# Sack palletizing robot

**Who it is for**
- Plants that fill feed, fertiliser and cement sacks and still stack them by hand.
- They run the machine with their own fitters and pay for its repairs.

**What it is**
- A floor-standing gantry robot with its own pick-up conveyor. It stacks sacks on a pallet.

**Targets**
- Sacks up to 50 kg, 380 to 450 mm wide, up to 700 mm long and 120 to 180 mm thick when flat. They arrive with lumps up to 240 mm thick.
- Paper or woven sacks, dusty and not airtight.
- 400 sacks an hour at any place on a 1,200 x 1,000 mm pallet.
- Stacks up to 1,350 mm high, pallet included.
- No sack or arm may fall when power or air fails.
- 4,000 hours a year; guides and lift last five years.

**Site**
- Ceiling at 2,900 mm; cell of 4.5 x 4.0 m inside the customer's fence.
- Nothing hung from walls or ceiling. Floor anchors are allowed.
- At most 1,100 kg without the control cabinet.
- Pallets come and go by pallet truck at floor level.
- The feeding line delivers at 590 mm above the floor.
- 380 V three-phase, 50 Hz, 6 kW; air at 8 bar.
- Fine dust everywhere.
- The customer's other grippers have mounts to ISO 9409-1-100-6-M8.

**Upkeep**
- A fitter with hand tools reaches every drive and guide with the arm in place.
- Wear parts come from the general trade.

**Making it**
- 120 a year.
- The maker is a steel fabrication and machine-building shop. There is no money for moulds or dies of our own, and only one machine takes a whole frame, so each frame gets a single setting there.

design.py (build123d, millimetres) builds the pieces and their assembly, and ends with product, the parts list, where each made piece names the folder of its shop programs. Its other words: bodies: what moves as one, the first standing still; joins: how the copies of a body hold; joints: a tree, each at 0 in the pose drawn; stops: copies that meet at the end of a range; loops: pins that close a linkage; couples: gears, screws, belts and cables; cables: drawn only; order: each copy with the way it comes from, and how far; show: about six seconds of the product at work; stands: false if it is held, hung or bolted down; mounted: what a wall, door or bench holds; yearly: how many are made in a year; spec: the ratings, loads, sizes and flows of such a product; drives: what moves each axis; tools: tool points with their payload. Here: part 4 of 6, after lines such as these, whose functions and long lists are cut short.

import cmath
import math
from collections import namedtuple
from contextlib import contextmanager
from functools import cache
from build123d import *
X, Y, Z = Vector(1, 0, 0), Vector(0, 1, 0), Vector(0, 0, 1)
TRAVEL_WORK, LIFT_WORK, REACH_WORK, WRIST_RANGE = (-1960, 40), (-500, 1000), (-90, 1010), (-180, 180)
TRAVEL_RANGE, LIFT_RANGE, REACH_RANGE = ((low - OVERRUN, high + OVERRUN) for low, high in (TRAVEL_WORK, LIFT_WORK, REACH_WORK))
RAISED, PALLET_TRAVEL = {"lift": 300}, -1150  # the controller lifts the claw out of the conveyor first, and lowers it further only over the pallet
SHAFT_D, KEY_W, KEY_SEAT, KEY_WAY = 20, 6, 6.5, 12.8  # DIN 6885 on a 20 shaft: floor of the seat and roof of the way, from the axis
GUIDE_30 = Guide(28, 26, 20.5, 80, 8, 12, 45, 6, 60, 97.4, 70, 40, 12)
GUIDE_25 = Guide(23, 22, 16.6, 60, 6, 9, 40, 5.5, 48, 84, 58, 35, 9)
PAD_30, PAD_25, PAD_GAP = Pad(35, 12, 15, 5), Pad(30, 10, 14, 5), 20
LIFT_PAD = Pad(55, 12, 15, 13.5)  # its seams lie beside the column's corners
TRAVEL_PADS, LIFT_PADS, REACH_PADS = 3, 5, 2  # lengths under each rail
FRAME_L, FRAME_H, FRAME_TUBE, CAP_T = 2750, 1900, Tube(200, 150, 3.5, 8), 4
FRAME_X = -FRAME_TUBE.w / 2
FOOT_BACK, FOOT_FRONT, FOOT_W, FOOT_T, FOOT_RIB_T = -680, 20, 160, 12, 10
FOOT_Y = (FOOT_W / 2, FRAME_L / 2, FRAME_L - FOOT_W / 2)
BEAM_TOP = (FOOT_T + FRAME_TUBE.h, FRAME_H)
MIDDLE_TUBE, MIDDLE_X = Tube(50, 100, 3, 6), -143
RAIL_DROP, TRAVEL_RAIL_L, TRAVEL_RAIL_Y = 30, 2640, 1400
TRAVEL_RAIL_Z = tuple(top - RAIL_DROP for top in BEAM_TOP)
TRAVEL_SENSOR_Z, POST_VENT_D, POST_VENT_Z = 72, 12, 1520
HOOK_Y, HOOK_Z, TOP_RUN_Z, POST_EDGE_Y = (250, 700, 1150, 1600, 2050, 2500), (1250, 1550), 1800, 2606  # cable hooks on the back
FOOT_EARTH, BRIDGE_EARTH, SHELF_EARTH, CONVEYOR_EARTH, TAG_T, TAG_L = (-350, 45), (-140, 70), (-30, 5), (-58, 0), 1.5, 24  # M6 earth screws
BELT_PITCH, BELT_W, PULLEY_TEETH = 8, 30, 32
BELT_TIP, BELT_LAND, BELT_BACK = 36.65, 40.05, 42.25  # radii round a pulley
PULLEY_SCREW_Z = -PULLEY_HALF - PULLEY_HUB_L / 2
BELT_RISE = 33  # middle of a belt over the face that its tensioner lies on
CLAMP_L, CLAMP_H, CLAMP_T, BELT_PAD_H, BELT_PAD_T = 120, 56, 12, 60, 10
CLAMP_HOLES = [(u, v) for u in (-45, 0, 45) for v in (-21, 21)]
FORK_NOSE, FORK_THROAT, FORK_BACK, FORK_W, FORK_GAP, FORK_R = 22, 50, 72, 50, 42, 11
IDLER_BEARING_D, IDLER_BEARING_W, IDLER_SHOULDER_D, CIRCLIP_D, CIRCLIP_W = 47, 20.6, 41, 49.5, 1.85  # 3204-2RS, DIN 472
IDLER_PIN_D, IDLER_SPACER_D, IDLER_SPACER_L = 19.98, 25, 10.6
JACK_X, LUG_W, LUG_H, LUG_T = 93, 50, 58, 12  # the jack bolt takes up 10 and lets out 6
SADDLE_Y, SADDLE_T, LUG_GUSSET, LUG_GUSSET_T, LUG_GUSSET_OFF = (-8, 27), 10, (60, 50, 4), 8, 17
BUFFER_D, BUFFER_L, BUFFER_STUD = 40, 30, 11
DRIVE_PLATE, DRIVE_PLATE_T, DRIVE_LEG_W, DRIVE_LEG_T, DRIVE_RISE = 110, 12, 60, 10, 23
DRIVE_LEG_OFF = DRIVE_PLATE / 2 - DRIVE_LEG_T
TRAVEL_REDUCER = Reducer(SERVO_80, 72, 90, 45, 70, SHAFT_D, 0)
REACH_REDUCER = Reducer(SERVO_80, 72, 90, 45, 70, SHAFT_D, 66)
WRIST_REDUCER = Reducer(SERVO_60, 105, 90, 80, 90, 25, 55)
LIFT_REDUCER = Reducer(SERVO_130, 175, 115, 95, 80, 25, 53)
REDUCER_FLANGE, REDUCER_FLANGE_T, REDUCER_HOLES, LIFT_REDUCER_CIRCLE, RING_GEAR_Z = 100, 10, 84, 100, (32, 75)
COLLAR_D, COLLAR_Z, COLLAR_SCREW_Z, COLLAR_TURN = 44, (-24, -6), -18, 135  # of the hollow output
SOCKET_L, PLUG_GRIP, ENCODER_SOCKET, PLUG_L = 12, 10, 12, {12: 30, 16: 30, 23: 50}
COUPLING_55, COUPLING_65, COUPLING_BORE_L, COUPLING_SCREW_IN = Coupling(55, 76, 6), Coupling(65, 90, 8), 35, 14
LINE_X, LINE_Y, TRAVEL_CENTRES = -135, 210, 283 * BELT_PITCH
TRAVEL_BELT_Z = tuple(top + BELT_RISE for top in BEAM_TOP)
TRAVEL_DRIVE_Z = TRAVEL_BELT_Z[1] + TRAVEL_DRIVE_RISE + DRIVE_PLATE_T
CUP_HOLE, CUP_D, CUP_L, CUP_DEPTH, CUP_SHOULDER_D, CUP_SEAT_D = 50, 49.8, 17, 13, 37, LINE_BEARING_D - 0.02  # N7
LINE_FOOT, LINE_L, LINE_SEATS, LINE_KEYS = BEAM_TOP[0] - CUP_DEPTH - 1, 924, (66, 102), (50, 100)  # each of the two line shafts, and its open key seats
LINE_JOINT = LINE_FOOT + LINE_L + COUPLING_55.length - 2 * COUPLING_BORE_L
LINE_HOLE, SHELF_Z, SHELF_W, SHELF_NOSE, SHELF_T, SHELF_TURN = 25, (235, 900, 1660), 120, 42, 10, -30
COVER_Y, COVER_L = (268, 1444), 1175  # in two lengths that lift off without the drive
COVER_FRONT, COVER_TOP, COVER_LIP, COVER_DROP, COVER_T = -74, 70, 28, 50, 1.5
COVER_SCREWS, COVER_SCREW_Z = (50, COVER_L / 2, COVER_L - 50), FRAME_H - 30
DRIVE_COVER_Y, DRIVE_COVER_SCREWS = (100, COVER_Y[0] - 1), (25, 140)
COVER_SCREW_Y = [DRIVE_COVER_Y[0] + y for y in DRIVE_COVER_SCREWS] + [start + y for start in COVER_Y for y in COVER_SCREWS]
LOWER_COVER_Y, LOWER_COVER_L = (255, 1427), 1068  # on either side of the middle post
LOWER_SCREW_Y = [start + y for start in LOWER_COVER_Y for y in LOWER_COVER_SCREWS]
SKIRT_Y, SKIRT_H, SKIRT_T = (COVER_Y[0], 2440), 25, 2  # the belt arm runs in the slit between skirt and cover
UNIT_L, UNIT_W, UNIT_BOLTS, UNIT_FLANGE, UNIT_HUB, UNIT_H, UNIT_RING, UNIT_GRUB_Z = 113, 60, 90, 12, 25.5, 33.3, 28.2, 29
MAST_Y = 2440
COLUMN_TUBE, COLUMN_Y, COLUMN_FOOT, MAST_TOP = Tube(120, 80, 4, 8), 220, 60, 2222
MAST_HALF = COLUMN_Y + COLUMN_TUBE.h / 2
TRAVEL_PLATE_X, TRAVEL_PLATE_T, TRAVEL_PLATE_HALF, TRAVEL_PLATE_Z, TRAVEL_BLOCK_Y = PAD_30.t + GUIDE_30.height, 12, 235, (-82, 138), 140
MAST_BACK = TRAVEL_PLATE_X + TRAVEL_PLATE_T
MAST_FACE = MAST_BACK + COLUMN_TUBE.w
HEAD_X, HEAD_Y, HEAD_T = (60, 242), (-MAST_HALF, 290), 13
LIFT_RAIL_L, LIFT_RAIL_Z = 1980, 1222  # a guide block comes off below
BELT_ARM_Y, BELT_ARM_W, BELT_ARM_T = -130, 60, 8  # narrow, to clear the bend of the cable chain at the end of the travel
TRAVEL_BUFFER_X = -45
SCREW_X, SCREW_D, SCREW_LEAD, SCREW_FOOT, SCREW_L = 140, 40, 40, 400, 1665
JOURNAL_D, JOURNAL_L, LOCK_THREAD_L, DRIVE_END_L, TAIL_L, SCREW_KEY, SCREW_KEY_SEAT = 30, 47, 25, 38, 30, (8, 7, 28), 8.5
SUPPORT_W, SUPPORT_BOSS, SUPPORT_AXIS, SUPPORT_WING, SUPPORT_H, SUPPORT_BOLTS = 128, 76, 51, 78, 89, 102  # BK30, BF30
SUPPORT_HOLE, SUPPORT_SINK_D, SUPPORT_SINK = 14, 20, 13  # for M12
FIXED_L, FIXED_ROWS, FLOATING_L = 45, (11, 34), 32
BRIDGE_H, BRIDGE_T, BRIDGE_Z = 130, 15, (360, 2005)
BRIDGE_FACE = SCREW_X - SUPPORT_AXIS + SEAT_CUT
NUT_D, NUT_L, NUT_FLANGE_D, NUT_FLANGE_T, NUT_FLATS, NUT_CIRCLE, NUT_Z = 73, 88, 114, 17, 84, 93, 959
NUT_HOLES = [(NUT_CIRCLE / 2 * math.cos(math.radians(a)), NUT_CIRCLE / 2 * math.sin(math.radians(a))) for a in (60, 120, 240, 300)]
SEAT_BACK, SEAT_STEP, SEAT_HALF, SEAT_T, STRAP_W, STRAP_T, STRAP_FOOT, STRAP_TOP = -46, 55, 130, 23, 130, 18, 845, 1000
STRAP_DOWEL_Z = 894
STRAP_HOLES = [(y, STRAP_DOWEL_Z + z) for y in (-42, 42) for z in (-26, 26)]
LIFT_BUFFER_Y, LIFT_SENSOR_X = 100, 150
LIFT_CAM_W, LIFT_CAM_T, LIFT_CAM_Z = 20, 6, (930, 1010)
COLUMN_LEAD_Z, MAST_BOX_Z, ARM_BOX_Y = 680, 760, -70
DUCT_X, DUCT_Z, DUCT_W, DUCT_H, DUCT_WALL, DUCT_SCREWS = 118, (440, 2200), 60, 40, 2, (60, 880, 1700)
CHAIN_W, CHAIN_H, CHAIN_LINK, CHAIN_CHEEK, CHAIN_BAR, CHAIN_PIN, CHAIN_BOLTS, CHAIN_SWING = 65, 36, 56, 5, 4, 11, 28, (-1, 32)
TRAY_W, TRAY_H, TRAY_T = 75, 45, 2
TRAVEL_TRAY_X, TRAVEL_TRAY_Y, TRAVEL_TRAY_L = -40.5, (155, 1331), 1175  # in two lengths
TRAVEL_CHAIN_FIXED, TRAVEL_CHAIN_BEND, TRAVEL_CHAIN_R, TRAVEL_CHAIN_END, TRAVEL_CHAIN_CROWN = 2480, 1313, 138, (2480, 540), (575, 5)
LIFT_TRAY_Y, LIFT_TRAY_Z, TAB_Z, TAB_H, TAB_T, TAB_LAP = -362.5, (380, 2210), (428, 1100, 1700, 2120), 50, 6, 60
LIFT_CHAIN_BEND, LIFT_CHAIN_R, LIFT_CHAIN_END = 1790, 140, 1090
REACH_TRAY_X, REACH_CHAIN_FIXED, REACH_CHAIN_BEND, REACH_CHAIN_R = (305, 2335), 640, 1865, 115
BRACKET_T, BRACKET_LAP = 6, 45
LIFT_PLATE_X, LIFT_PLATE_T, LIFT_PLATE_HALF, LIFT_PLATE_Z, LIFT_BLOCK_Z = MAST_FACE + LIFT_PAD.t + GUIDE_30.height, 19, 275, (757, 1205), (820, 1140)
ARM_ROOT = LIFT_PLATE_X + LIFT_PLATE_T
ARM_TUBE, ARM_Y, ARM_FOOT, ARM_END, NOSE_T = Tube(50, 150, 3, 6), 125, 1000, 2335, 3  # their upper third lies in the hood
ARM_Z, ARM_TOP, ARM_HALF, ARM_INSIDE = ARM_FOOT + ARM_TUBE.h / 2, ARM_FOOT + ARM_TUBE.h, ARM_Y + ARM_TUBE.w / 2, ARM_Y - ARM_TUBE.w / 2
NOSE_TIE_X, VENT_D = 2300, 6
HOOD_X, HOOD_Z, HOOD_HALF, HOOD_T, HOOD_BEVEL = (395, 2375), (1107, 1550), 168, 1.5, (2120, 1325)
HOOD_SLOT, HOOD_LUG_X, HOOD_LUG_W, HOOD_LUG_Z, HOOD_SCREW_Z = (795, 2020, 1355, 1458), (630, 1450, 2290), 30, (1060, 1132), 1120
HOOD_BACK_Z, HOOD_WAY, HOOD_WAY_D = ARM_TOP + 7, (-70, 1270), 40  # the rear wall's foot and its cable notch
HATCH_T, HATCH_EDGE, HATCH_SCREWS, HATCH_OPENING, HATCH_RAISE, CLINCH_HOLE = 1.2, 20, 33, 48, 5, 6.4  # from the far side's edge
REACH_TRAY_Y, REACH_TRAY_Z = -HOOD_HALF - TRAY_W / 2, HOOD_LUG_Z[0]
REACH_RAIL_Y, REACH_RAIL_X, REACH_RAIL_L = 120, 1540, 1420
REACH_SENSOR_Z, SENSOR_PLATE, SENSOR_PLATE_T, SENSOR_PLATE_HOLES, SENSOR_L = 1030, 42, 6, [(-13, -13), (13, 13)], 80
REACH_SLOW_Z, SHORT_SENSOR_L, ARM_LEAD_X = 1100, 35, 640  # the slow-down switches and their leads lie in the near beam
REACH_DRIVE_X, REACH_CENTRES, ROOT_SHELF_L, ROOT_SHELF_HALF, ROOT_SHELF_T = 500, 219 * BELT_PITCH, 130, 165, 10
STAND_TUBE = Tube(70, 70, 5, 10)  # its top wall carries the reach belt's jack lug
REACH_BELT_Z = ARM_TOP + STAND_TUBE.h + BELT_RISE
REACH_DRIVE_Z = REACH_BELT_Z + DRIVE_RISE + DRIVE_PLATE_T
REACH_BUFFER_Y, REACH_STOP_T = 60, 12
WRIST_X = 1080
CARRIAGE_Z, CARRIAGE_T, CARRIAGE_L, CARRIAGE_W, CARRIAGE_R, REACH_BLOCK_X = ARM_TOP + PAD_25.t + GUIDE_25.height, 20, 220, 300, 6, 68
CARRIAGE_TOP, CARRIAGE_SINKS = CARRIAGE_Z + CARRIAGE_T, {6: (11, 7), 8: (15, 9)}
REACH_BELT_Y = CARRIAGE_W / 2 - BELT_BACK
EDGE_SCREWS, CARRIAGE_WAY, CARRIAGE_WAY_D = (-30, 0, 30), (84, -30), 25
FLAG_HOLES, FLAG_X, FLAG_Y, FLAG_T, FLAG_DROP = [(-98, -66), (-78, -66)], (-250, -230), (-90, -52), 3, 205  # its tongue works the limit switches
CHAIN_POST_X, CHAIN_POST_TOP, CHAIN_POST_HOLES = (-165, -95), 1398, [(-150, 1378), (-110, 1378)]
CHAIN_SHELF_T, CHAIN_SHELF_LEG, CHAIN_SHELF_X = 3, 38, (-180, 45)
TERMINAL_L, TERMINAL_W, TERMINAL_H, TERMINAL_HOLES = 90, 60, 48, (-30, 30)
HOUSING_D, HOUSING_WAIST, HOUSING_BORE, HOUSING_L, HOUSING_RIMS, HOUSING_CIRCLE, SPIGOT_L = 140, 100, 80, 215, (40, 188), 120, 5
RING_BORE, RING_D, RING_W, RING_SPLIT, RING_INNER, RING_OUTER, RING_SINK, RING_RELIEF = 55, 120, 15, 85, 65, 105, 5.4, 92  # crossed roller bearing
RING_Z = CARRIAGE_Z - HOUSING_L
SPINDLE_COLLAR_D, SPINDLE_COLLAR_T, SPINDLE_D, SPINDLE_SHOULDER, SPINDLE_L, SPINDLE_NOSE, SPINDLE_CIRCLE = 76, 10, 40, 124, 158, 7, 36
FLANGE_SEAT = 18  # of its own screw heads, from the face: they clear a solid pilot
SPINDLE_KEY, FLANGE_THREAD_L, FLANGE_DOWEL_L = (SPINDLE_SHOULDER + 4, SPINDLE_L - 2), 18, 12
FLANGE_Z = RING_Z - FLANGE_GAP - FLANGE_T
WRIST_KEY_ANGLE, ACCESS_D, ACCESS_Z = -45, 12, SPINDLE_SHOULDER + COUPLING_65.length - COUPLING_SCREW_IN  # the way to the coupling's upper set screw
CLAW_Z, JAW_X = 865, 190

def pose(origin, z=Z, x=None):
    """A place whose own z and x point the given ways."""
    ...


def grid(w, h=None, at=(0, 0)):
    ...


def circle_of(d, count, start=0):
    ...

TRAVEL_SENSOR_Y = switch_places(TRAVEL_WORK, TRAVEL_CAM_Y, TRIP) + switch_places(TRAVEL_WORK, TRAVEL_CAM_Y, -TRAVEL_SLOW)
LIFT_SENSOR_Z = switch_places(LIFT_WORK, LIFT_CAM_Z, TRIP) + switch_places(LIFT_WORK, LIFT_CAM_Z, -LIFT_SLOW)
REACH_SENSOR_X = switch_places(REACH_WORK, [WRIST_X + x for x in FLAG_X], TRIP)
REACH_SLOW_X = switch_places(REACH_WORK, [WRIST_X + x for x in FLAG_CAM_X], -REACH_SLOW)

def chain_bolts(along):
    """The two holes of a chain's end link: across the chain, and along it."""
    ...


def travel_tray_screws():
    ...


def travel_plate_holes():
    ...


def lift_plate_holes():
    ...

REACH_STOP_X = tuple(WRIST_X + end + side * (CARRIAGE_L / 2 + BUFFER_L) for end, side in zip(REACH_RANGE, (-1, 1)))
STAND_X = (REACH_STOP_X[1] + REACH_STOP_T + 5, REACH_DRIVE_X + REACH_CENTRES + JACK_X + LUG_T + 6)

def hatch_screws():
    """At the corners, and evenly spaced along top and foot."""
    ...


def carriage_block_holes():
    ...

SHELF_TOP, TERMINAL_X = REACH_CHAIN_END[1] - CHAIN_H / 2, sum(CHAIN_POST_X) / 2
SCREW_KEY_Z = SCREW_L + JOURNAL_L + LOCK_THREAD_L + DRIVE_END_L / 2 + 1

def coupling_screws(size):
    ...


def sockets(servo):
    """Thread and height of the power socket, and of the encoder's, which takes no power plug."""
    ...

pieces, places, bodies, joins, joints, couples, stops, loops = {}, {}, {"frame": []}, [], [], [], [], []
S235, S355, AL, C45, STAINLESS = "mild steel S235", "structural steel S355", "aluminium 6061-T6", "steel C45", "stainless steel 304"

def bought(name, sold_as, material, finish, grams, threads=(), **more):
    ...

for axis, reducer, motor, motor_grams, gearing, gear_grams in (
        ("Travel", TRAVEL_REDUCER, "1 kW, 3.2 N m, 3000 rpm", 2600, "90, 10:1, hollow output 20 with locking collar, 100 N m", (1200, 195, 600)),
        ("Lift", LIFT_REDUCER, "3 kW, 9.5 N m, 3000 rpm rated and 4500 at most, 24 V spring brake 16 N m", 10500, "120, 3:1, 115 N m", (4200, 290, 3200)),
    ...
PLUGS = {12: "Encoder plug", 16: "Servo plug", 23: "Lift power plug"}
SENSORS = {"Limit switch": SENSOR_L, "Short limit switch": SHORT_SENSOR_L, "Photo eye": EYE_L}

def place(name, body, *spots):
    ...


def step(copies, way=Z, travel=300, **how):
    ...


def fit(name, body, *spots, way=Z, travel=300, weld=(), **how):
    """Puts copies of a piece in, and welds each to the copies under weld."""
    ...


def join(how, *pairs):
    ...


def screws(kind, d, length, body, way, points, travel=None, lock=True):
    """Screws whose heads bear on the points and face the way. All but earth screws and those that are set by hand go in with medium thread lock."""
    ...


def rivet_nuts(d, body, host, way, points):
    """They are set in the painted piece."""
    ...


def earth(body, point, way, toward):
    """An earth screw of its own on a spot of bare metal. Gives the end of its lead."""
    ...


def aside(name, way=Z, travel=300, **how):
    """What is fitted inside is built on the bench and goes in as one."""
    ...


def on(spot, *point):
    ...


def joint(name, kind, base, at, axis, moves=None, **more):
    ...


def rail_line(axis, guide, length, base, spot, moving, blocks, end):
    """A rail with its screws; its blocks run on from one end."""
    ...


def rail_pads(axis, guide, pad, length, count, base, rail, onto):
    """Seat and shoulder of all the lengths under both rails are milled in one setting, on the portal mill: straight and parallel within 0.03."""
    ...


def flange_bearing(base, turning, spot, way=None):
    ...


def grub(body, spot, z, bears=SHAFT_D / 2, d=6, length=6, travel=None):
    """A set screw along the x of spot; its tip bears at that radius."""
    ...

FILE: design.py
def key(body, shaft, z, length, width=KEY_W, height=KEY_W, seat=KEY_SEAT, **how):
    """A parallel key in its seat, toward the x of a shaft's place."""
    name = f"Key {width}x{height}x{length}"
    bought(name, f"parallel key DIN6885 A {width} x {height} x {length}, steel C45", C45, "bright steel", round(0.0075 * width * height * length))
    fit(name, body, shaft * pose((seat, 0, z), X, Z), **(how or {"way": Plane(shaft).x_dir, "travel": 20}))


def idler(name, base, centre, along):
    """An idler in its fork; the jack bolt pulls the fork against the belt."""
    spot = pose(centre, Z, along)
    with aside(f"{name} tensioner", travel=90):
        fit("Idler fork", base, spot)
        with aside(f"{name} wheel", -along, 100):
            wheel = fit("Idler wheel", name, spot)
            rings = step(place("Idler bearing outer ring", name, spot) + place("Idler bearing inner ring", base, spot), Z, 50)
            join("press", (rings[0], wheel[0]))
            fit("Circlip", name, spot * Pos(0, 0, IDLER_BEARING_W / 2), travel=30)
            fit("Idler spacer", base, spot * Pos(0, 0, IDLER_BEARING_W / 2), travel=30)
            fit("Idler spacer", base, pose(Vector(centre) - Z * IDLER_BEARING_W / 2, -Z), way=-Z, travel=30)
        fit("Idler pin", base, spot, travel=80)
        grub(base, pose(centre, Z, -along), (BELT_RISE + FORK_GAP / 2) / 2, IDLER_PIN_D / 2, length=10)
        with aside(f"{name} jack", along, 40):
            screws("Hexagon bolt", 12, 50, base, along, [on(spot, JACK_X + LUG_T, 0, 0)], lock=False)
            fit("Nut M12", base, pose(on(spot, JACK_X, 0, 0), -along), way=-along, travel=50)
    joint(name, "hinge", base, centre, Z)
    return wheel[0]


def jack_lug(base, centre, along, onto):
    fit("Jack lug", base, pose(Vector(centre) + along * JACK_X - Z * BELT_RISE, along, Z.cross(along)), weld=onto, travel=70)


def gearhead(axis, reducer, base, output, spot, turn=0):
    rotor = f"{axis.lower()} rotor"
    ring = place("Lift reducer ring gear", base, spot) if reducer == LIFT_REDUCER else []
    step(place(f"{axis} reducer", base, spot) + ring + place(f"{axis} reducer input", rotor, spot) + place(f"{axis} reducer output", output, spot * Rot(0, 0, turn)), Z, 120)
    if ring:
        screws("Cap screw", 10, 30, base, -Z, [on(spot, x, y, -HEAD_T) for x, y in circle_of(LIFT_REDUCER_CIRCLE, 4, 45)])
    else:
        screws("Cap screw", 8, 20, base, Z, [on(spot, x, y, REDUCER_FLANGE_T) for x, y in grid(REDUCER_HOLES)], 25)


def motor(axis, reducer, base, spot, follows, ratio, turn=0):
    """The servo on its reducer. Gives the mouths of its power and encoder plugs."""
    servo, rotor, shaft = reducer.servo, f"{axis.lower()} rotor", spot * Pos(0, 0, reducer.height)
    top = shaft * Rot(0, 0, turn)
    out = Plane(top).x_dir
    step(place(f"{axis} motor", base, top) + place(f"{axis} motor rotor", rotor, shaft), Z, 80)
    screws("Cap screw", servo.screw, {5: 16, 6: 20, 8: 25}[servo.screw], base, Z, [on(top, x, y, servo.flange) for x, y in circle_of(servo.circle, 4, 45)])
    mouths = []
    for d, z in sockets(servo):
        seat = on(top, servo.square / 2 + SOCKET_L - PLUG_GRIP, 0, z)
        fit(PLUGS[d], base, pose(seat, out), way=out, travel=20)
        mouths.append(seat + out * PLUG_L[d])
    joint(rotor, "hinge", base, top.position, Z)
    couples.append({"follows": rotor, "drive": follows, "ratio": ratio, "between": [f"{axis} reducer input-1", f"{axis} reducer output-1"], "unit": True})
    return mouths


def belt_clamp(body, spot):
    way = Plane(spot).z_dir
    clamp = fit("Belt clamp", body, spot, path=[list(way * 8), [0, 0, 70]])
    screws("Cap screw", 6, 20, body, way, [on(spot, u, v, CLAMP_T) for u, v in CLAMP_HOLES])
    return clamp[0]


def sensor(name, body, face, way, seat):
    """An M12 sensor that looks the way; its lock nut bears on the wall, seat behind its face."""
    fit(name, body, pose(face, way), way=way if seat > 0 else -way, travel=SENSOR_L + 10)
    nut_way = way if seat > 0 else -way
    fit("Sensor nut", body, pose(Vector(face) - way * abs(seat), nut_way), way=nut_way, travel=SENSOR_L)
    return Vector(face) - way * SENSORS[name]


def terminal_box(body, spot, thin_wall=None, name="Terminal box", side=None):
    way = Plane(spot).z_dir
    if thin_wall:
        rivet_nuts(5, body, thin_wall, way, [on(spot, x, 0, 0) for x in TERMINAL_HOLES])
    fit(name, body, spot, way=side or way, travel=120 if side else 60)
    return screws("Cap screw", 5, 16 if thin_wall else 12, body, way, [on(spot, x, 0, 4) for x in TERMINAL_HOLES], 60)


# ---- Wall frame: MIG fillet welds throughout
feet = fit("Foot", "frame", *[Pos(0, y, 0) for y in FOOT_Y])
bottom_beam = fit("Bottom beam", "frame", Pos(FRAME_X, CAP_T, FOOT_T + FRAME_TUBE.h / 2), weld=feet)
ribs = fit("Foot rib", "frame", *[pose((-FRAME_TUBE.w, y + FOOT_RIB_T / 2, FOOT_T), -Y) for y in FOOT_Y], weld=bottom_beam)
join("weld", *zip(ribs, feet))
drive_post = fit("Drive post", "frame", Pos(FRAME_X, FRAME_TUBE.h / 2, BEAM_TOP[0]), weld=bottom_beam)
supply_post = fit("Supply post", "frame", Pos(FRAME_X, FRAME_L - FRAME_TUBE.h / 2, BEAM_TOP[0]), weld=bottom_beam)
middle_post = fit("Middle post", "frame", Pos(MIDDLE_X, FRAME_L / 2, BEAM_TOP[0]), weld=bottom_beam)
top_beam = fit("Top beam", "frame", Pos(FRAME_X, CAP_T, FRAME_H - FRAME_TUBE.h / 2), weld=drive_post + supply_post + middle_post)
idler_centres = [Vector(LINE_X, LINE_Y + TRAVEL_CENTRES, z) for z in TRAVEL_BELT_Z]
travel_rails = [pose((PAD_30.t, TRAVEL_RAIL_Y, z), X) for z in TRAVEL_RAIL_Z]
cups = []
for beam, top, rail, centre in zip((bottom_beam, top_beam), BEAM_TOP, travel_rails, idler_centres):
    for y, way in ((CAP_T, -Y), (FRAME_L - CAP_T, Y)):
        fit("Beam cap", "frame", pose((FRAME_X, y, top - FRAME_TUBE.h / 2), way), way=way, weld=beam)
    rail_pads("Travel", GUIDE_30, PAD_30, TRAVEL_RAIL_L, TRAVEL_PADS, "frame", rail, beam)
    cups += fit("Bearing cup", "frame", Pos(LINE_X, LINE_Y, top), travel=40, weld=beam)
    with aside(f"saddle {len(cups)}", travel=70):
        saddle = fit("Jack saddle", "frame", Pos(centre + Y * JACK_X - Z * BELT_RISE))
        jack_lug("frame", centre, Y, saddle)
    join("weld", (saddle[0], beam[0]))
fit("Belt skirt", "frame", pose((COVER_FRONT - SKIRT_T / 2, SKIRT_Y[0], FRAME_H), X), weld=top_beam)
legs = fit("Travel drive leg", "frame", *[pose((LINE_X + way.X * DRIVE_LEG_OFF, LINE_Y, FRAME_H), way, Z.cross(way)) for way in (-X, X)], weld=top_beam)
fit("Drive plate", "frame", Pos(LINE_X, LINE_Y, TRAVEL_DRIVE_Z - DRIVE_PLATE_T), weld=legs)
buffer_reach = BELT_ARM_W / 2 + LUG_T + BUFFER_L
travel_stops = []

for end, way in zip(TRAVEL_RANGE, (-Y, Y)):
    lug = pose((TRAVEL_BUFFER_X, MAST_Y + BELT_ARM_Y + end + way.Y * buffer_reach, FRAME_H), way, Z.cross(way))
    travel_stops += fit("Buffer lug", "frame", lug, weld=top_beam)
    fit("Stop gusset", "frame", *[lug * pose((x + LUG_GUSSET_T / 2, 0, LUG_T), -X, Z) for x in (-LUG_GUSSET_OFF, LUG_GUSSET_OFF)], weld=top_beam + travel_stops[-1:])
back = -FRAME_TUBE.w
fit("Cable hook", "frame", *[pose((back, y, TOP_RUN_Z), Y, -X) for y in HOOK_Y], way=-X, weld=top_beam)
fit("Cable hook", "frame", *[pose((back, POST_EDGE_Y, z), Z, -X) for z in HOOK_Z], way=-X, weld=supply_post)
fit("Bearing shelf", "frame", *[Pos(LINE_X, LINE_Y, z) for z in SHELF_Z], way=Y, weld=drive_post)  # after the cups are bored
rivet_nuts(6, "frame", bottom_beam, Z, [(TRAVEL_TRAY_X + x, y, BEAM_TOP[0]) for x, y in travel_tray_screws() + chain_bolts(TRAVEL_CHAIN_FIXED - CHAIN_LINK / 2)])
rivet_nuts(5, "frame", top_beam, -X, [(back, y, COVER_SCREW_Z) for y in COVER_SCREW_Y])
rivet_nuts(5, "frame", bottom_beam, -X, [(back, y, COVER_SCREW_Z - FRAME_H + BEAM_TOP[0]) for y in LOWER_SCREW_Y])
fit("Grommet", "frame", pose((back, TRAVEL_SENSOR_Y[1], TRAVEL_SENSOR_Z), -X), way=-X, travel=20)
frame_earth = earth("frame", (FOOT_EARTH[0], FOOT_Y[-1] + FOOT_EARTH[1], FOOT_T), Z, X)

# ---- Travel guides and drive
for rail in travel_rails:
    rail_line("Travel", GUIDE_30, TRAVEL_RAIL_L, "frame", rail, "mast", [MAST_Y - TRAVEL_RAIL_Y + y for y in (-TRAVEL_BLOCK_Y, TRAVEL_BLOCK_Y)], 1)
travel_sensors = [sensor("Limit switch", "frame", (TRAVEL_PLATE_X - 2, y, TRAVEL_SENSOR_Z), X, TRAVEL_PLATE_X - 2) for y in TRAVEL_SENSOR_Y]
line_bearings = [Pos(LINE_X, LINE_Y, z + SHELF_T) * Rot(0, 0, SHELF_TURN) for z in SHELF_Z]
for spot in line_bearings:
    flange_bearing("frame", "line shaft", spot, way=Y)
cup_rings = []
for cup, top in zip(cups, BEAM_TOP):
    spot = Pos(LINE_X, LINE_Y, top - CUP_DEPTH)
    outer, inner = step(place("Line bearing outer ring", "frame", spot) + place("Line bearing inner ring", "line shaft", spot), Z, 30)
    join("press", (outer, cup))
    cup_rings.append(inner)
line_pulleys = [pose((LINE_X, LINE_Y, z), Z, Y) for z in TRAVEL_BELT_Z]
line, upper_line, line_coupling = [pose((LINE_X, LINE_Y, z), Z, Y) for z in (LINE_FOOT, LINE_JOINT, LINE_JOINT + COUPLING_BORE_L - COUPLING_55.length)]
upper_key = LINE_L - LINE_SEATS[1] + LINE_KEYS[1] / 2
with aside("lower pulley", Y, 150):
    pulleys = fit("Timing pulley", "line shaft", line_pulleys[0])
    key("line shaft", line, LINE_SEATS[0] - LINE_KEYS[0] / 2, LINE_KEYS[0], travel=60)
pulleys += fit("Timing pulley", "line shaft", line_pulleys[1], way=-Y, travel=150)
line_shafts = fit("Line shaft", "line shaft", line, travel=2 * LINE_L + 20)
key("line shaft", line, upper_key, LINE_KEYS[1])
fit("Shaft coupling", "line shaft", line_coupling, path=[[0, 0, 50], [0, 150, 0]])
key("line shaft", upper_line, LINE_KEYS[0] / 2, LINE_KEYS[0], travel=60)
line_shafts += fit("Line shaft", "line shaft", upper_line, travel=LINE_L + 20)
join("glue", *zip(cup_rings, line_shafts))  # retaining compound
key("line shaft", upper_line, upper_key, LINE_KEYS[1], travel=120)
for spot, z in [(spot, PULLEY_SCREW_Z) for spot in line_pulleys] + [(line_coupling, z) for z in coupling_screws(COUPLING_55)]:
    grub("line shaft", spot, z, KEY_SEAT + KEY_W, length=12)
for spot in line_bearings:
    grub("line shaft", spot, UNIT_GRUB_Z)
joint("travel", "slide", "frame", (TRAVEL_PLATE_X, MAST_Y, TRAVEL_RAIL_Z[0]), Y, "mast", range=list(TRAVEL_RANGE), after=RAISED)
joint("line shaft", "hinge", "frame", line.position, Z)
travel_belts = []
for name, centre, spot, pulley in zip(("lower idler", "upper idler"), idler_centres, line_pulleys, pulleys):
    wheel = idler(name, "frame", centre, Y)
    travel_belts += fit("Travel belt", "frame", spot, in_place="threaded")
    couples.append({"follows": name, "drive": "line shaft", "between": [pulley, wheel], "belt": travel_belts[-1]})
travel_drive = pose((LINE_X, LINE_Y, TRAVEL_DRIVE_Z), Z, Y)
gearhead("Travel", TRAVEL_REDUCER, "frame", "line shaft", travel_drive)
grub("line shaft", travel_drive, COLLAR_SCREW_Z, KEY_SEAT + KEY_W, length=10)
grub("line shaft", travel_drive * Rot(0, 0, COLLAR_TURN), COLLAR_SCREW_Z, length=12)
fit("Travel tray", "frame", *[Pos(TRAVEL_TRAY_X, y, BEAM_TOP[0]) for y in TRAVEL_TRAY_Y], path=[[0, 0, 5], [200, 0, 0]])
screws("Button screw", 6, 16, "frame", Z, [(TRAVEL_TRAY_X, y, BEAM_TOP[0] + TRAY_T) for _, y in travel_tray_screws()], 100)

# ---- Mast
screw_axis = Pos(SCREW_X, MAST_Y, 0)
with aside("mast", path=[[0, 0, 50], [500, 0, 0]]):
    column_x = MAST_BACK + COLUMN_TUBE.w / 2
    chain_column = fit("Chain column", "mast", Pos(column_x, MAST_Y - COLUMN_Y, COLUMN_FOOT))
    bridges = fit("Lower bridge", "mast", pose((BRIDGE_FACE - BRIDGE_T, MAST_Y, BRIDGE_Z[0]), X), way=Y, weld=chain_column)
    bridges += fit("Upper bridge", "mast", pose((BRIDGE_FACE - BRIDGE_T, MAST_Y, BRIDGE_Z[1]), X), way=Y, weld=chain_column)
    sensor_column = fit("Sensor column", "mast", Pos(column_x, MAST_Y + COLUMN_Y, COLUMN_FOOT), way=Y, weld=bridges)
    columns = chain_column + sensor_column
    plates = fit("Travel plate", "mast", *[pose((TRAVEL_PLATE_X, MAST_Y, z), X) for z in TRAVEL_RAIL_Z], way=-X, weld=columns)
    fit("Head plate", "mast", screw_axis * Pos(0, 0, MAST_TOP), weld=columns)
    lift_rails = [pose((MAST_FACE + LIFT_PAD.t, MAST_Y + y, LIFT_RAIL_Z), X, Z) for y in (-COLUMN_Y, COLUMN_Y)]
    for rail, column in zip(lift_rails, columns):
        rail_pads("Lift", GUIDE_30, LIFT_PAD, LIFT_RAIL_L, LIFT_PADS, "mast", rail, [column])
    clamp_y = MAST_Y + BELT_ARM_Y
    for plate, belt_z, z in zip(plates, TRAVEL_BELT_Z, (BELT_PAD_H / 2 - BELT_ARM_T - 2, -BELT_ARM_T / 2)):
        belt_arm = fit("Belt arm", "mast", Pos(TRAVEL_PLATE_X, clamp_y, belt_z + z), way=-X, weld=[plate])
        fit("Belt pad", "mast", pose((LINE_X + BELT_BACK, clamp_y, belt_z), X), way=-X, weld=belt_arm)
    travel_buffers = []
    for way in (-Y, Y):
        seat = Vector(TRAVEL_BUFFER_X, clamp_y, TRAVEL_BELT_Z[1]) + way * BELT_ARM_W / 2
        fit("Buffer lug", "mast", pose(seat + Z * BELT_RISE, way, way.cross(Z)), way=way, weld=belt_arm)
        travel_buffers.append((seat + way * LUG_T, way))
    lift_buffers = []
    for host, z, way in zip(bridges, (NUT_Z + LIFT_RANGE[0] - BUFFER_L, NUT_Z + SEAT_T + LIFT_RANGE[1] + BUFFER_L), (Z, -Z)):
        fit("Buffer lug", "mast", *[pose(Vector(BRIDGE_FACE, MAST_Y + y, z) - way * LUG_T, way, X.cross(way)) for y in (-LIFT_BUFFER_Y, LIFT_BUFFER_Y)], way=X, weld=[host])
        lift_buffers.append(([(BRIDGE_FACE + BELT_RISE, MAST_Y + y, z) for y in (-LIFT_BUFFER_Y, LIFT_BUFFER_Y)], way))
    tabs = fit("Tray tab", "mast", *[pose((MAST_BACK - TAB_T, MAST_Y + LIFT_TRAY_Y, z), X) for z in TAB_Z], way=-X, weld=chain_column)
    fit("Lift tray", "mast", pose((MAST_BACK, MAST_Y + LIFT_TRAY_Y, LIFT_TRAY_Z[0]), X), way=X, weld=tabs)
    travel_chain_end = Vector(TRAVEL_TRAY_X, TRAVEL_CHAIN_END[0] - CHAIN_LINK / 2, TRAVEL_CHAIN_END[1] - CHAIN_H / 2)
    fit("Travel chain bracket", "mast", Pos(travel_chain_end), way=-X, weld=bridges[:1])
    for end, (seat, way), stop in zip(TRAVEL_RANGE, travel_buffers, travel_stops):
        stops.append({"joint": "travel", "at": end, "between": [fit("Buffer", "mast", pose(seat, way), way=way, travel=40)[0], stop]})
    for end, (seats, way) in zip(LIFT_RANGE, lift_buffers):
        stops.append({"joint": "lift", "at": end, "between": [fit("Buffer", "mast", *[pose(p, way) for p in seats], way=way, travel=40)[0], "Nut seat-1"]})
    for rail in lift_rails:
        rail_line("Lift", GUIDE_30, LIFT_RAIL_L, "mast", rail, "arm", [z - LIFT_RAIL_Z for z in LIFT_BLOCK_Z], -1)
    gap = SEAT_HALF + LIFT_CAM_T + 2
    lift_sensors = [sensor("Limit switch", "mast", (LIFT_SENSOR_X, MAST_Y + gap, z), -Y, COLUMN_Y - COLUMN_TUBE.h / 2 - gap) for z in LIFT_SENSOR_Z]
    duct = pose((DUCT_X, MAST_Y - MAST_HALF, DUCT_Z[0]), -Y)
    rivet_nuts(5, "mast", chain_column, -Y, [on(duct, 0, y, 0) for y in DUCT_SCREWS])
    fit("Mast duct", "mast", duct, way=X, travel=150)
    screws("Button screw", 5, 16, "mast", -Y, [on(duct, 0, y, DUCT_WALL) for y in DUCT_SCREWS], 58)
    mast_box = pose((MAST_BACK, MAST_Y - COLUMN_Y, MAST_BOX_Z), -X, Z)
    terminal_box("mast", mast_box, chain_column)
    mast_earth = earth("mast", (BRIDGE_FACE - BRIDGE_T, MAST_Y + BRIDGE_EARTH[0], BRIDGE_Z[0] + BRIDGE_EARTH[1]), -X, Z)
    fit("Grommet", "mast", pose((MAST_BACK, MAST_Y + COLUMN_Y, COLUMN_LEAD_Z), -X), way=-X, travel=20)
screws("Cap screw", 8, 22, "mast", X, [(MAST_BACK, MAST_Y + y, z + v) for z in TRAVEL_RAIL_Z for y, v in travel_plate_holes()])
clamps = [belt_clamp("mast", pose((LINE_X + BELT_BACK, clamp_y, z), -X)) for z in TRAVEL_BELT_Z]
couples.insert(0, {"follows": "line shaft", "drive": "travel", "ratio": 360 / (PULLEY_TEETH * BELT_PITCH), "between": [pulleys[1], clamps[1]], "belt": travel_belts[1]})
travel_plugs = motor("Travel", TRAVEL_REDUCER, "frame", travel_drive, "line shaft", 10)
fit("Belt cover", "frame", *[Pos(0, y, FRAME_H) for y in COVER_Y], path=[[0, 0, 35], [-200, 0, 0]])
fit("Drive cover", "frame", Pos(0, DRIVE_COVER_Y[0], FRAME_H), travel=350)
screws("Button screw", 5, 16, "frame", -X, [(back - COVER_T, y, COVER_SCREW_Z) for y in COVER_SCREW_Y])
fit("Lower belt cover", "frame", *[Pos(0, y, BEAM_TOP[0]) for y in LOWER_COVER_Y], path=[[0, 0, 35], [-200, 0, 0]])
screws("Button screw", 5, 16, "frame", -X, [(back - COVER_T, y, COVER_SCREW_Z - FRAME_H + BEAM_TOP[0]) for y in LOWER_SCREW_Y])

# ---- Lift drive: the arm is let down on its buffers before motor or coupling come off
lift_drive = pose((SCREW_X, MAST_Y, MAST_TOP + HEAD_T), Z, -X)
screw_spot, shoulder = pose((SCREW_X, MAST_Y, SCREW_FOOT), Z, -X), SCREW_FOOT + SCREW_L
fixed, floating = screw_axis * Pos(0, 0, shoulder), screw_axis * Pos(0, 0, SCREW_FOOT - FLOATING_L)
lift_coupling = screw_spot * Pos(0, 0, SCREW_L + JOURNAL_L + LOCK_THREAD_L + DRIVE_END_L - COUPLING_BORE_L)
with aside("screw", X, 400):
    step(place("Ball screw", "lift screw", screw_spot) + place("Ball nut", "arm", screw_axis * Pos(0, 0, NUT_Z)))
    with aside("nut bracket", travel=1400):
        seat = fit("Nut seat", "arm", screw_axis * Pos(0, 0, NUT_Z))
        fit("Nut strap", "arm", pose((LIFT_PLATE_X - STRAP_T, MAST_Y, STRAP_DOWEL_Z), X), way=X, weld=seat)
        fit("Lift cam", "arm", Pos(LIFT_SENSOR_X, MAST_Y + SEAT_HALF, LIFT_CAM_Z[0]), way=Y, weld=seat)
    screws("Cap screw", 10, 40, "arm", -Z, [on(screw_axis, x, y, NUT_Z - NUT_FLANGE_T) for x, y in NUT_HOLES])
    step(place("Fixed support housing", "mast", fixed) + place("Fixed support inner ring", "lift screw", fixed), Z, 150)
    fit("Screw lock nut", "lift screw", fixed * Pos(0, 0, JOURNAL_L), travel=100)
    step(place("Floating support housing", "mast", floating) + place("Floating support inner ring", "lift screw", floating), -Z, 60)
    join("press", ("Floating support inner ring-1", "Ball screw-1"))
    key("lift screw", screw_spot, SCREW_KEY_Z, SCREW_KEY[2], *SCREW_KEY[:2], SCREW_KEY_SEAT)
    fit("Lift coupling", "lift screw", lift_coupling, travel=60)
    grub("lift screw", lift_coupling, coupling_screws(COUPLING_55)[0], SCREW_KEY_SEAT + SCREW_KEY[1], length=12)
bolt_x = SUPPORT_WING - SUPPORT_AXIS - SUPPORT_SINK
screws("Cap screw", 12, 80, "mast", X, [on(spot, bolt_x, side * SUPPORT_BOLTS / 2, z) for spot, rows in ((fixed, FIXED_ROWS), (floating, [FLOATING_L / 2])) for z in rows for side in (-1, 1)])
gearhead("Lift", LIFT_REDUCER, "mast", "lift screw", lift_drive)
grub("lift screw", lift_coupling, coupling_screws(COUPLING_55)[1], SCREW_KEY_SEAT + SCREW_KEY[1], length=12)
joint("lift", "slide", "mast", (LIFT_PLATE_X, MAST_Y, ARM_Z), Z, "arm", range=list(LIFT_RANGE), after={"travel": PALLET_TRAVEL})
joint("lift screw", "hinge", "mast", screw_spot.position, Z)
couples.append({"follows": "lift screw", "drive": "lift", "ratio": -360 / SCREW_LEAD, "between": ["Ball screw-1", "Ball nut-1"], "unit": True})
lift_plugs = motor("Lift", LIFT_REDUCER, "mast", lift_drive, "lift screw", 3, -90)

# ---- Arm
belt_y = MAST_Y + REACH_BELT_Y
reach_idler = Vector(REACH_DRIVE_X + REACH_CENTRES, belt_y, REACH_BELT_Z)
lift_chain_end = Vector(MAST_BACK + TRAY_T + 2 * LIFT_CHAIN_R, MAST_Y + LIFT_TRAY_Y, LIFT_CHAIN_END)
with aside("arm", X, 300):
    lift_plate = fit("Lift plate", "arm", pose((LIFT_PLATE_X, MAST_Y, ARM_Z), X))
    near = fit("Near arm beam", "arm", Pos(ARM_ROOT, MAST_Y - ARM_Y, ARM_Z), way=X, weld=lift_plate)
    far = fit("Far arm beam", "arm", Pos(ARM_ROOT, MAST_Y + ARM_Y, ARM_Z), way=X, weld=lift_plate)
    fit("Nose tie", "arm", Pos(NOSE_TIE_X, MAST_Y, ARM_Z), way=X, weld=near + far)
    fit("Nose plate", "arm", pose((ARM_END, MAST_Y, ARM_Z), X), way=X, weld=near + far)
    reach_rails = [Pos(REACH_RAIL_X, MAST_Y + y, ARM_TOP + PAD_25.t) for y in (-REACH_RAIL_Y, REACH_RAIL_Y)]
    lugs, gussets = {}, {}
    for beam, side, rail in zip((near, far), (-1, 1), reach_rails):
        gussets[side] = fit("Arm gusset", "arm", *[pose((ARM_ROOT, MAST_Y + side * ARM_Y + way.Y * ARM_TUBE.w / 2, ARM_Z), way) for way in (-Y, Y)], weld=lift_plate + beam)
        rail_pads("Reach", GUIDE_25, PAD_25, REACH_RAIL_L, REACH_PADS, "arm", rail * Rot(0, 0, 90 + 90 * side), beam)
        lugs[side] = fit("Hood lug", "arm", *[pose((x, MAST_Y + side * ARM_HALF, HOOD_SCREW_Z), side * Y, -side * X) for x in HOOD_LUG_X], way=side * Y, weld=beam)
    shelf = fit("Root shelf", "arm", Pos(REACH_DRIVE_X, MAST_Y, ARM_TOP), weld=near + far)
    legs = fit("Reach drive leg", "arm", *[pose((REACH_DRIVE_X, belt_y + way.Y * DRIVE_LEG_OFF, ARM_TOP + ROOT_SHELF_T), way, Z.cross(way)) for way in (-Y, Y)], weld=shelf)
    fit("Drive plate", "arm", Pos(REACH_DRIVE_X, belt_y, REACH_DRIVE_Z - DRIVE_PLATE_T), weld=legs)
    reach_stops = fit("Reach stop", "arm", *[pose((x, MAST_Y + ARM_Y - ARM_TUBE.w / 2, ARM_TOP), X) for x in (REACH_STOP_X[0] - REACH_STOP_T, REACH_STOP_X[1])], way=-Y, travel=60, weld=far)
    stand = fit("Idler stand", "arm", Pos(STAND_X[0], belt_y, ARM_TOP + STAND_TUBE.h / 2), weld=far)
    jack_lug("arm", reach_idler, X, stand)
    fit("Lift chain bracket", "arm", pose(lift_chain_end - X * BRACKET_T, X), way=-Y, weld=gussets[-1][:1])
    fit("Reach tray", "arm", pose((REACH_TRAY_X[0], MAST_Y + REACH_TRAY_Y, REACH_TRAY_Z), Z, -Y), weld=lugs[-1])
    for rail, end in zip(reach_rails, (-1, -1)):
        rail_line("Reach", GUIDE_25, REACH_RAIL_L, "arm", rail, "carriage", [WRIST_X - REACH_RAIL_X + x for x in (-REACH_BLOCK_X, REACH_BLOCK_X)], end)
    sensor_plates = [pose((x, MAST_Y - ARM_HALF, REACH_SENSOR_Z), -Y) for x in REACH_SENSOR_X]
    rivet_nuts(5, "arm", near, -Y, [on(spot, u, v, 0) for spot in sensor_plates for u, v in SENSOR_PLATE_HOLES])
    fit("Sensor plate", "arm", *sensor_plates, way=-Y)
    screws("Button screw", 5, 16, "arm", -Y, [on(spot, u, v, SENSOR_PLATE_T) for spot in sensor_plates for u, v in SENSOR_PLATE_HOLES])
    slow_sensors = [sensor("Short limit switch", "arm", (x, MAST_Y + FLAG_Y[0] - 2, REACH_SLOW_Z), Y, ARM_INSIDE + FLAG_Y[0] - 2) for x in REACH_SLOW_X]
    fit("Grommet", "arm", pose((ARM_LEAD_X, MAST_Y - ARM_INSIDE, ARM_Z), Y), way=Y, travel=20)
    reach_sensors = [sensor("Limit switch", "arm", (x, MAST_Y + FLAG_Y[0] - 2, REACH_SENSOR_Z), Y, -(ARM_HALF + SENSOR_PLATE_T + FLAG_Y[0] - 2)) for x in REACH_SENSOR_X]
    arm_box = Pos(REACH_DRIVE_X, MAST_Y + ARM_BOX_Y, ARM_TOP + ROOT_SHELF_T)
    terminal_box("arm", arm_box)
    arm_earth = earth("arm", (REACH_DRIVE_X + SHELF_EARTH[0], MAST_Y + SHELF_EARTH[1], ARM_TOP + ROOT_SHELF_T), Z, -X)
screws("Cap screw", 8, 30, "arm", X, [(ARM_ROOT, MAST_Y + y, z) for y, z in lift_plate_holes()])
screws("Cap screw", 12, 35, "arm", X, [(ARM_ROOT, MAST_Y + y, z) for y, z in STRAP_HOLES])
dowel = fit("Dowel 10x36", "arm", pose((ARM_ROOT, MAST_Y, STRAP_DOWEL_Z), -X), way=X, travel=50)
join("press", (dowel[0], lift_plate[0]))

# ---- Reach carriage and wrist
wrist = Pos(WRIST_X, MAST_Y, 0)
spindle, wrist_drive = wrist * Pos(0, 0, RING_Z) * Rot(0, 0, WRIST_KEY_ANGLE), wrist * Pos(0, 0, CARRIAGE_TOP) * Rot(0, 0, -90)
wrist_coupling = spindle * Pos(0, 0, SPINDLE_SHOULDER)
with aside("carriage", travel=300):
    fit("Carriage plate", "carriage", wrist * Pos(0, 0, CARRIAGE_Z))
    fit("Wrist housing", "carriage", wrist * Pos(0, 0, RING_Z), way=-Z, travel=30)
    screws("Cap screw", 8, 25, "carriage", Z, [on(wrist, x, y, CARRIAGE_TOP - CARRIAGE_SINKS[8][1]) for x, y in circle_of(HOUSING_CIRCLE, 4)])
    with aside("spindle", -Z, 200):
        step(place("Wrist bearing outer ring", "carriage", spindle) + place("Wrist bearing inner ring", "claw", spindle))
        fit("Wrist spindle", "claw", spindle, travel=40)
        screws("Cap screw", 5, 22, "claw", Z, [on(spindle, x, y, RING_W + SPINDLE_COLLAR_T) for x, y in circle_of(RING_INNER, 8)])
        key("claw", spindle, sum(SPINDLE_KEY) / 2, SCREW_KEY[2], *SCREW_KEY[:2], SCREW_KEY_SEAT)
        fit("Wrist coupling", "claw", wrist_coupling, travel=50)
        grub("claw", wrist_coupling, coupling_screws(COUPLING_65)[0], SCREW_KEY_SEAT + SCREW_KEY[1], COUPLING_65.screw, 16)
    screws("Cap screw", 5, 20, "carriage", -Z, [on(spindle, x, y, RING_SINK) for x, y in circle_of(RING_OUTER, 8)])
    gearhead("Wrist", WRIST_REDUCER, "carriage", "claw", wrist_drive, 90 + WRIST_KEY_ANGLE)
    grub("claw", wrist_coupling, coupling_screws(COUPLING_65)[1], SCREW_KEY_SEAT + SCREW_KEY[1], COUPLING_65.screw, 16, HOUSING_D / 2)
    fit("Tool flange", "claw", wrist * Pos(0, 0, FLANGE_Z), way=-Z, travel=30)
    screws("Cap screw", 8, 20, "claw", -Z, [on(wrist, x, y, FLANGE_Z + FLANGE_SEAT) for x, y in circle_of(SPINDLE_CIRCLE, 6)])
    middle = CARRIAGE_Z + CARRIAGE_T / 2
    fit("Reach belt plate", "carriage", pose(on(wrist, 0, CARRIAGE_W / 2 + BELT_PAD_T, REACH_BELT_Z), -Y), way=Y, travel=30)
    screws("Button screw", 6, 25, "carriage", Y, [on(wrist, x, CARRIAGE_W / 2 + BELT_PAD_T, middle) for x in EDGE_SCREWS])
    fit("Chain post", "carriage", pose(on(wrist, 0, -CARRIAGE_W / 2, CARRIAGE_Z), -Y), way=-Y, travel=30)
    screws("Cap screw", 6, 20, "carriage", -Y, [on(wrist, x, -CARRIAGE_W / 2 - BRACKET_T, middle) for x in EDGE_SCREWS])
    fit("Cable gland", "carriage", wrist * Pos(*CARRIAGE_WAY, CARRIAGE_TOP), travel=30)
    fit("Reach flag", "carriage", wrist * Pos(0, 0, CARRIAGE_TOP), travel=30)
    screws("Cap screw", 5, 16, "carriage", Z, [on(wrist, x, y, CARRIAGE_TOP + FLAG_T) for x, y in FLAG_HOLES])
    for end, way, stop in zip(REACH_RANGE, (-X, X), reach_stops):
        buffer = fit("Buffer", "carriage", pose(on(wrist, way.X * CARRIAGE_L / 2, REACH_BUFFER_Y, middle), way), way=way, travel=40)
        stops.append({"joint": "reach", "at": end, "between": [buffer[0], stop]})
screws("Cap screw", 6, 20, "carriage", Z, [on(wrist, x, y, CARRIAGE_TOP - CARRIAGE_SINKS[6][1]) for x, y in carriage_block_holes()])
joint("reach", "slide", "arm", (WRIST_X, MAST_Y, CARRIAGE_Z), X, "carriage", range=list(REACH_RANGE), after=RAISED)
joint("wrist", "hinge", "carriage", spindle.position, Z, "claw", range=list(WRIST_RANGE), after=RAISED)

# ---- Reach drive
reach_pulley, reach_drive = [Pos(REACH_DRIVE_X, belt_y, z) for z in (REACH_BELT_Z, REACH_DRIVE_Z)]
pulley = fit("Timing pulley", "reach pulley", reach_pulley, way=X, travel=150)
gearhead("Reach", REACH_REDUCER, "arm", "reach pulley", reach_drive)
grub("reach pulley", reach_pulley, PULLEY_SCREW_Z, KEY_SEAT + KEY_W, length=12)
joint("reach pulley", "hinge", "arm", reach_pulley.position, Z)
wheel = idler("reach idler", "arm", reach_idler, X)
belt = fit("Reach belt", "arm", reach_pulley, in_place="threaded")
clamp = belt_clamp("carriage", pose(on(wrist, 0, CARRIAGE_W / 2, REACH_BELT_Z), -Y))
couples.append({"follows": "reach pulley", "drive": "reach", "ratio": -360 / (PULLEY_TEETH * BELT_PITCH), "between": [pulley[0], clamp], "belt": belt[0]})
couples.append({"follows": "reach idler", "drive": "reach pulley", "between": [pulley[0], wheel], "belt": belt[0]})
reach_plugs = motor("Reach", REACH_REDUCER, "arm", reach_drive, "reach pulley", 10, -90)
wrist_plugs = motor("Wrist", WRIST_REDUCER, "carriage", wrist_drive, "wrist", 100)

# ---- Hood: TIG corner welds, ground flush. It stays on for service; the hatch comes off.
far_side = pose((HOOD_X[0], MAST_Y + HOOD_HALF + HOOD_T, HOOD_Z[0]), -Y)
with aside("hood", travel=480):
    hood = fit("Hood top", "arm", Pos(HOOD_X[0], MAST_Y, HOOD_Z[0]))
    fit("Near hood side", "arm", pose((HOOD_X[0], MAST_Y - HOOD_HALF, HOOD_Z[0]), -Y), way=-Y, weld=hood)
    with aside("far side", Y):
        sheet = fit("Far hood side", "arm", far_side)
        join("press", *[(nut, sheet[0]) for nut in fit("Clinch nut", "arm", *[far_side * Pos(u, v, HOOD_T) for u, v in hatch_screws()], way=-Y, travel=10)])
    join("weld", (sheet[0], hood[0]))
    join("glue", (fit("Edge trim", "arm", pose((HOOD_X[0], MAST_Y + HOOD_WAY[0], HOOD_WAY[1]), X), way=-Z, travel=180)[0], hood[0]))
for side in (-1, 1):
    screws("Button screw", 6, 12, "arm", side * Y, [(x, MAST_Y + side * (HOOD_HALF + HOOD_T), HOOD_SCREW_Z) for x in HOOD_LUG_X])
fit("Hood hatch", "arm", far_side * Pos(0, 0, -HATCH_T), way=Y, travel=30)
screws("Button screw", 5, 6, "arm", Y, [on(far_side, u, v, -HATCH_T) for u, v in hatch_screws()])
chain_shelf = fit("Chain shelf", "carriage", wrist * Pos(0, 0, SHELF_TOP), way=-Y, travel=60)
screws("Button screw", 6, 10, "carriage", -Y, [on(wrist, x, -CARRIAGE_W / 2 - BRACKET_T - CHAIN_SHELF_T, z) for x, z in CHAIN_POST_HOLES])
carriage_box = wrist * Pos(TERMINAL_X, REACH_TRAY_Y, SHELF_TOP)
terminal_box("carriage", carriage_box, chain_shelf, "Carriage box", -Y)

# ---- Claw
claw = wrist * Pos(0, 0, CLAW_Z)
JAWS = (("front", claw), ("rear", claw * Rot(0, 0, 180)))
cylinders = {}
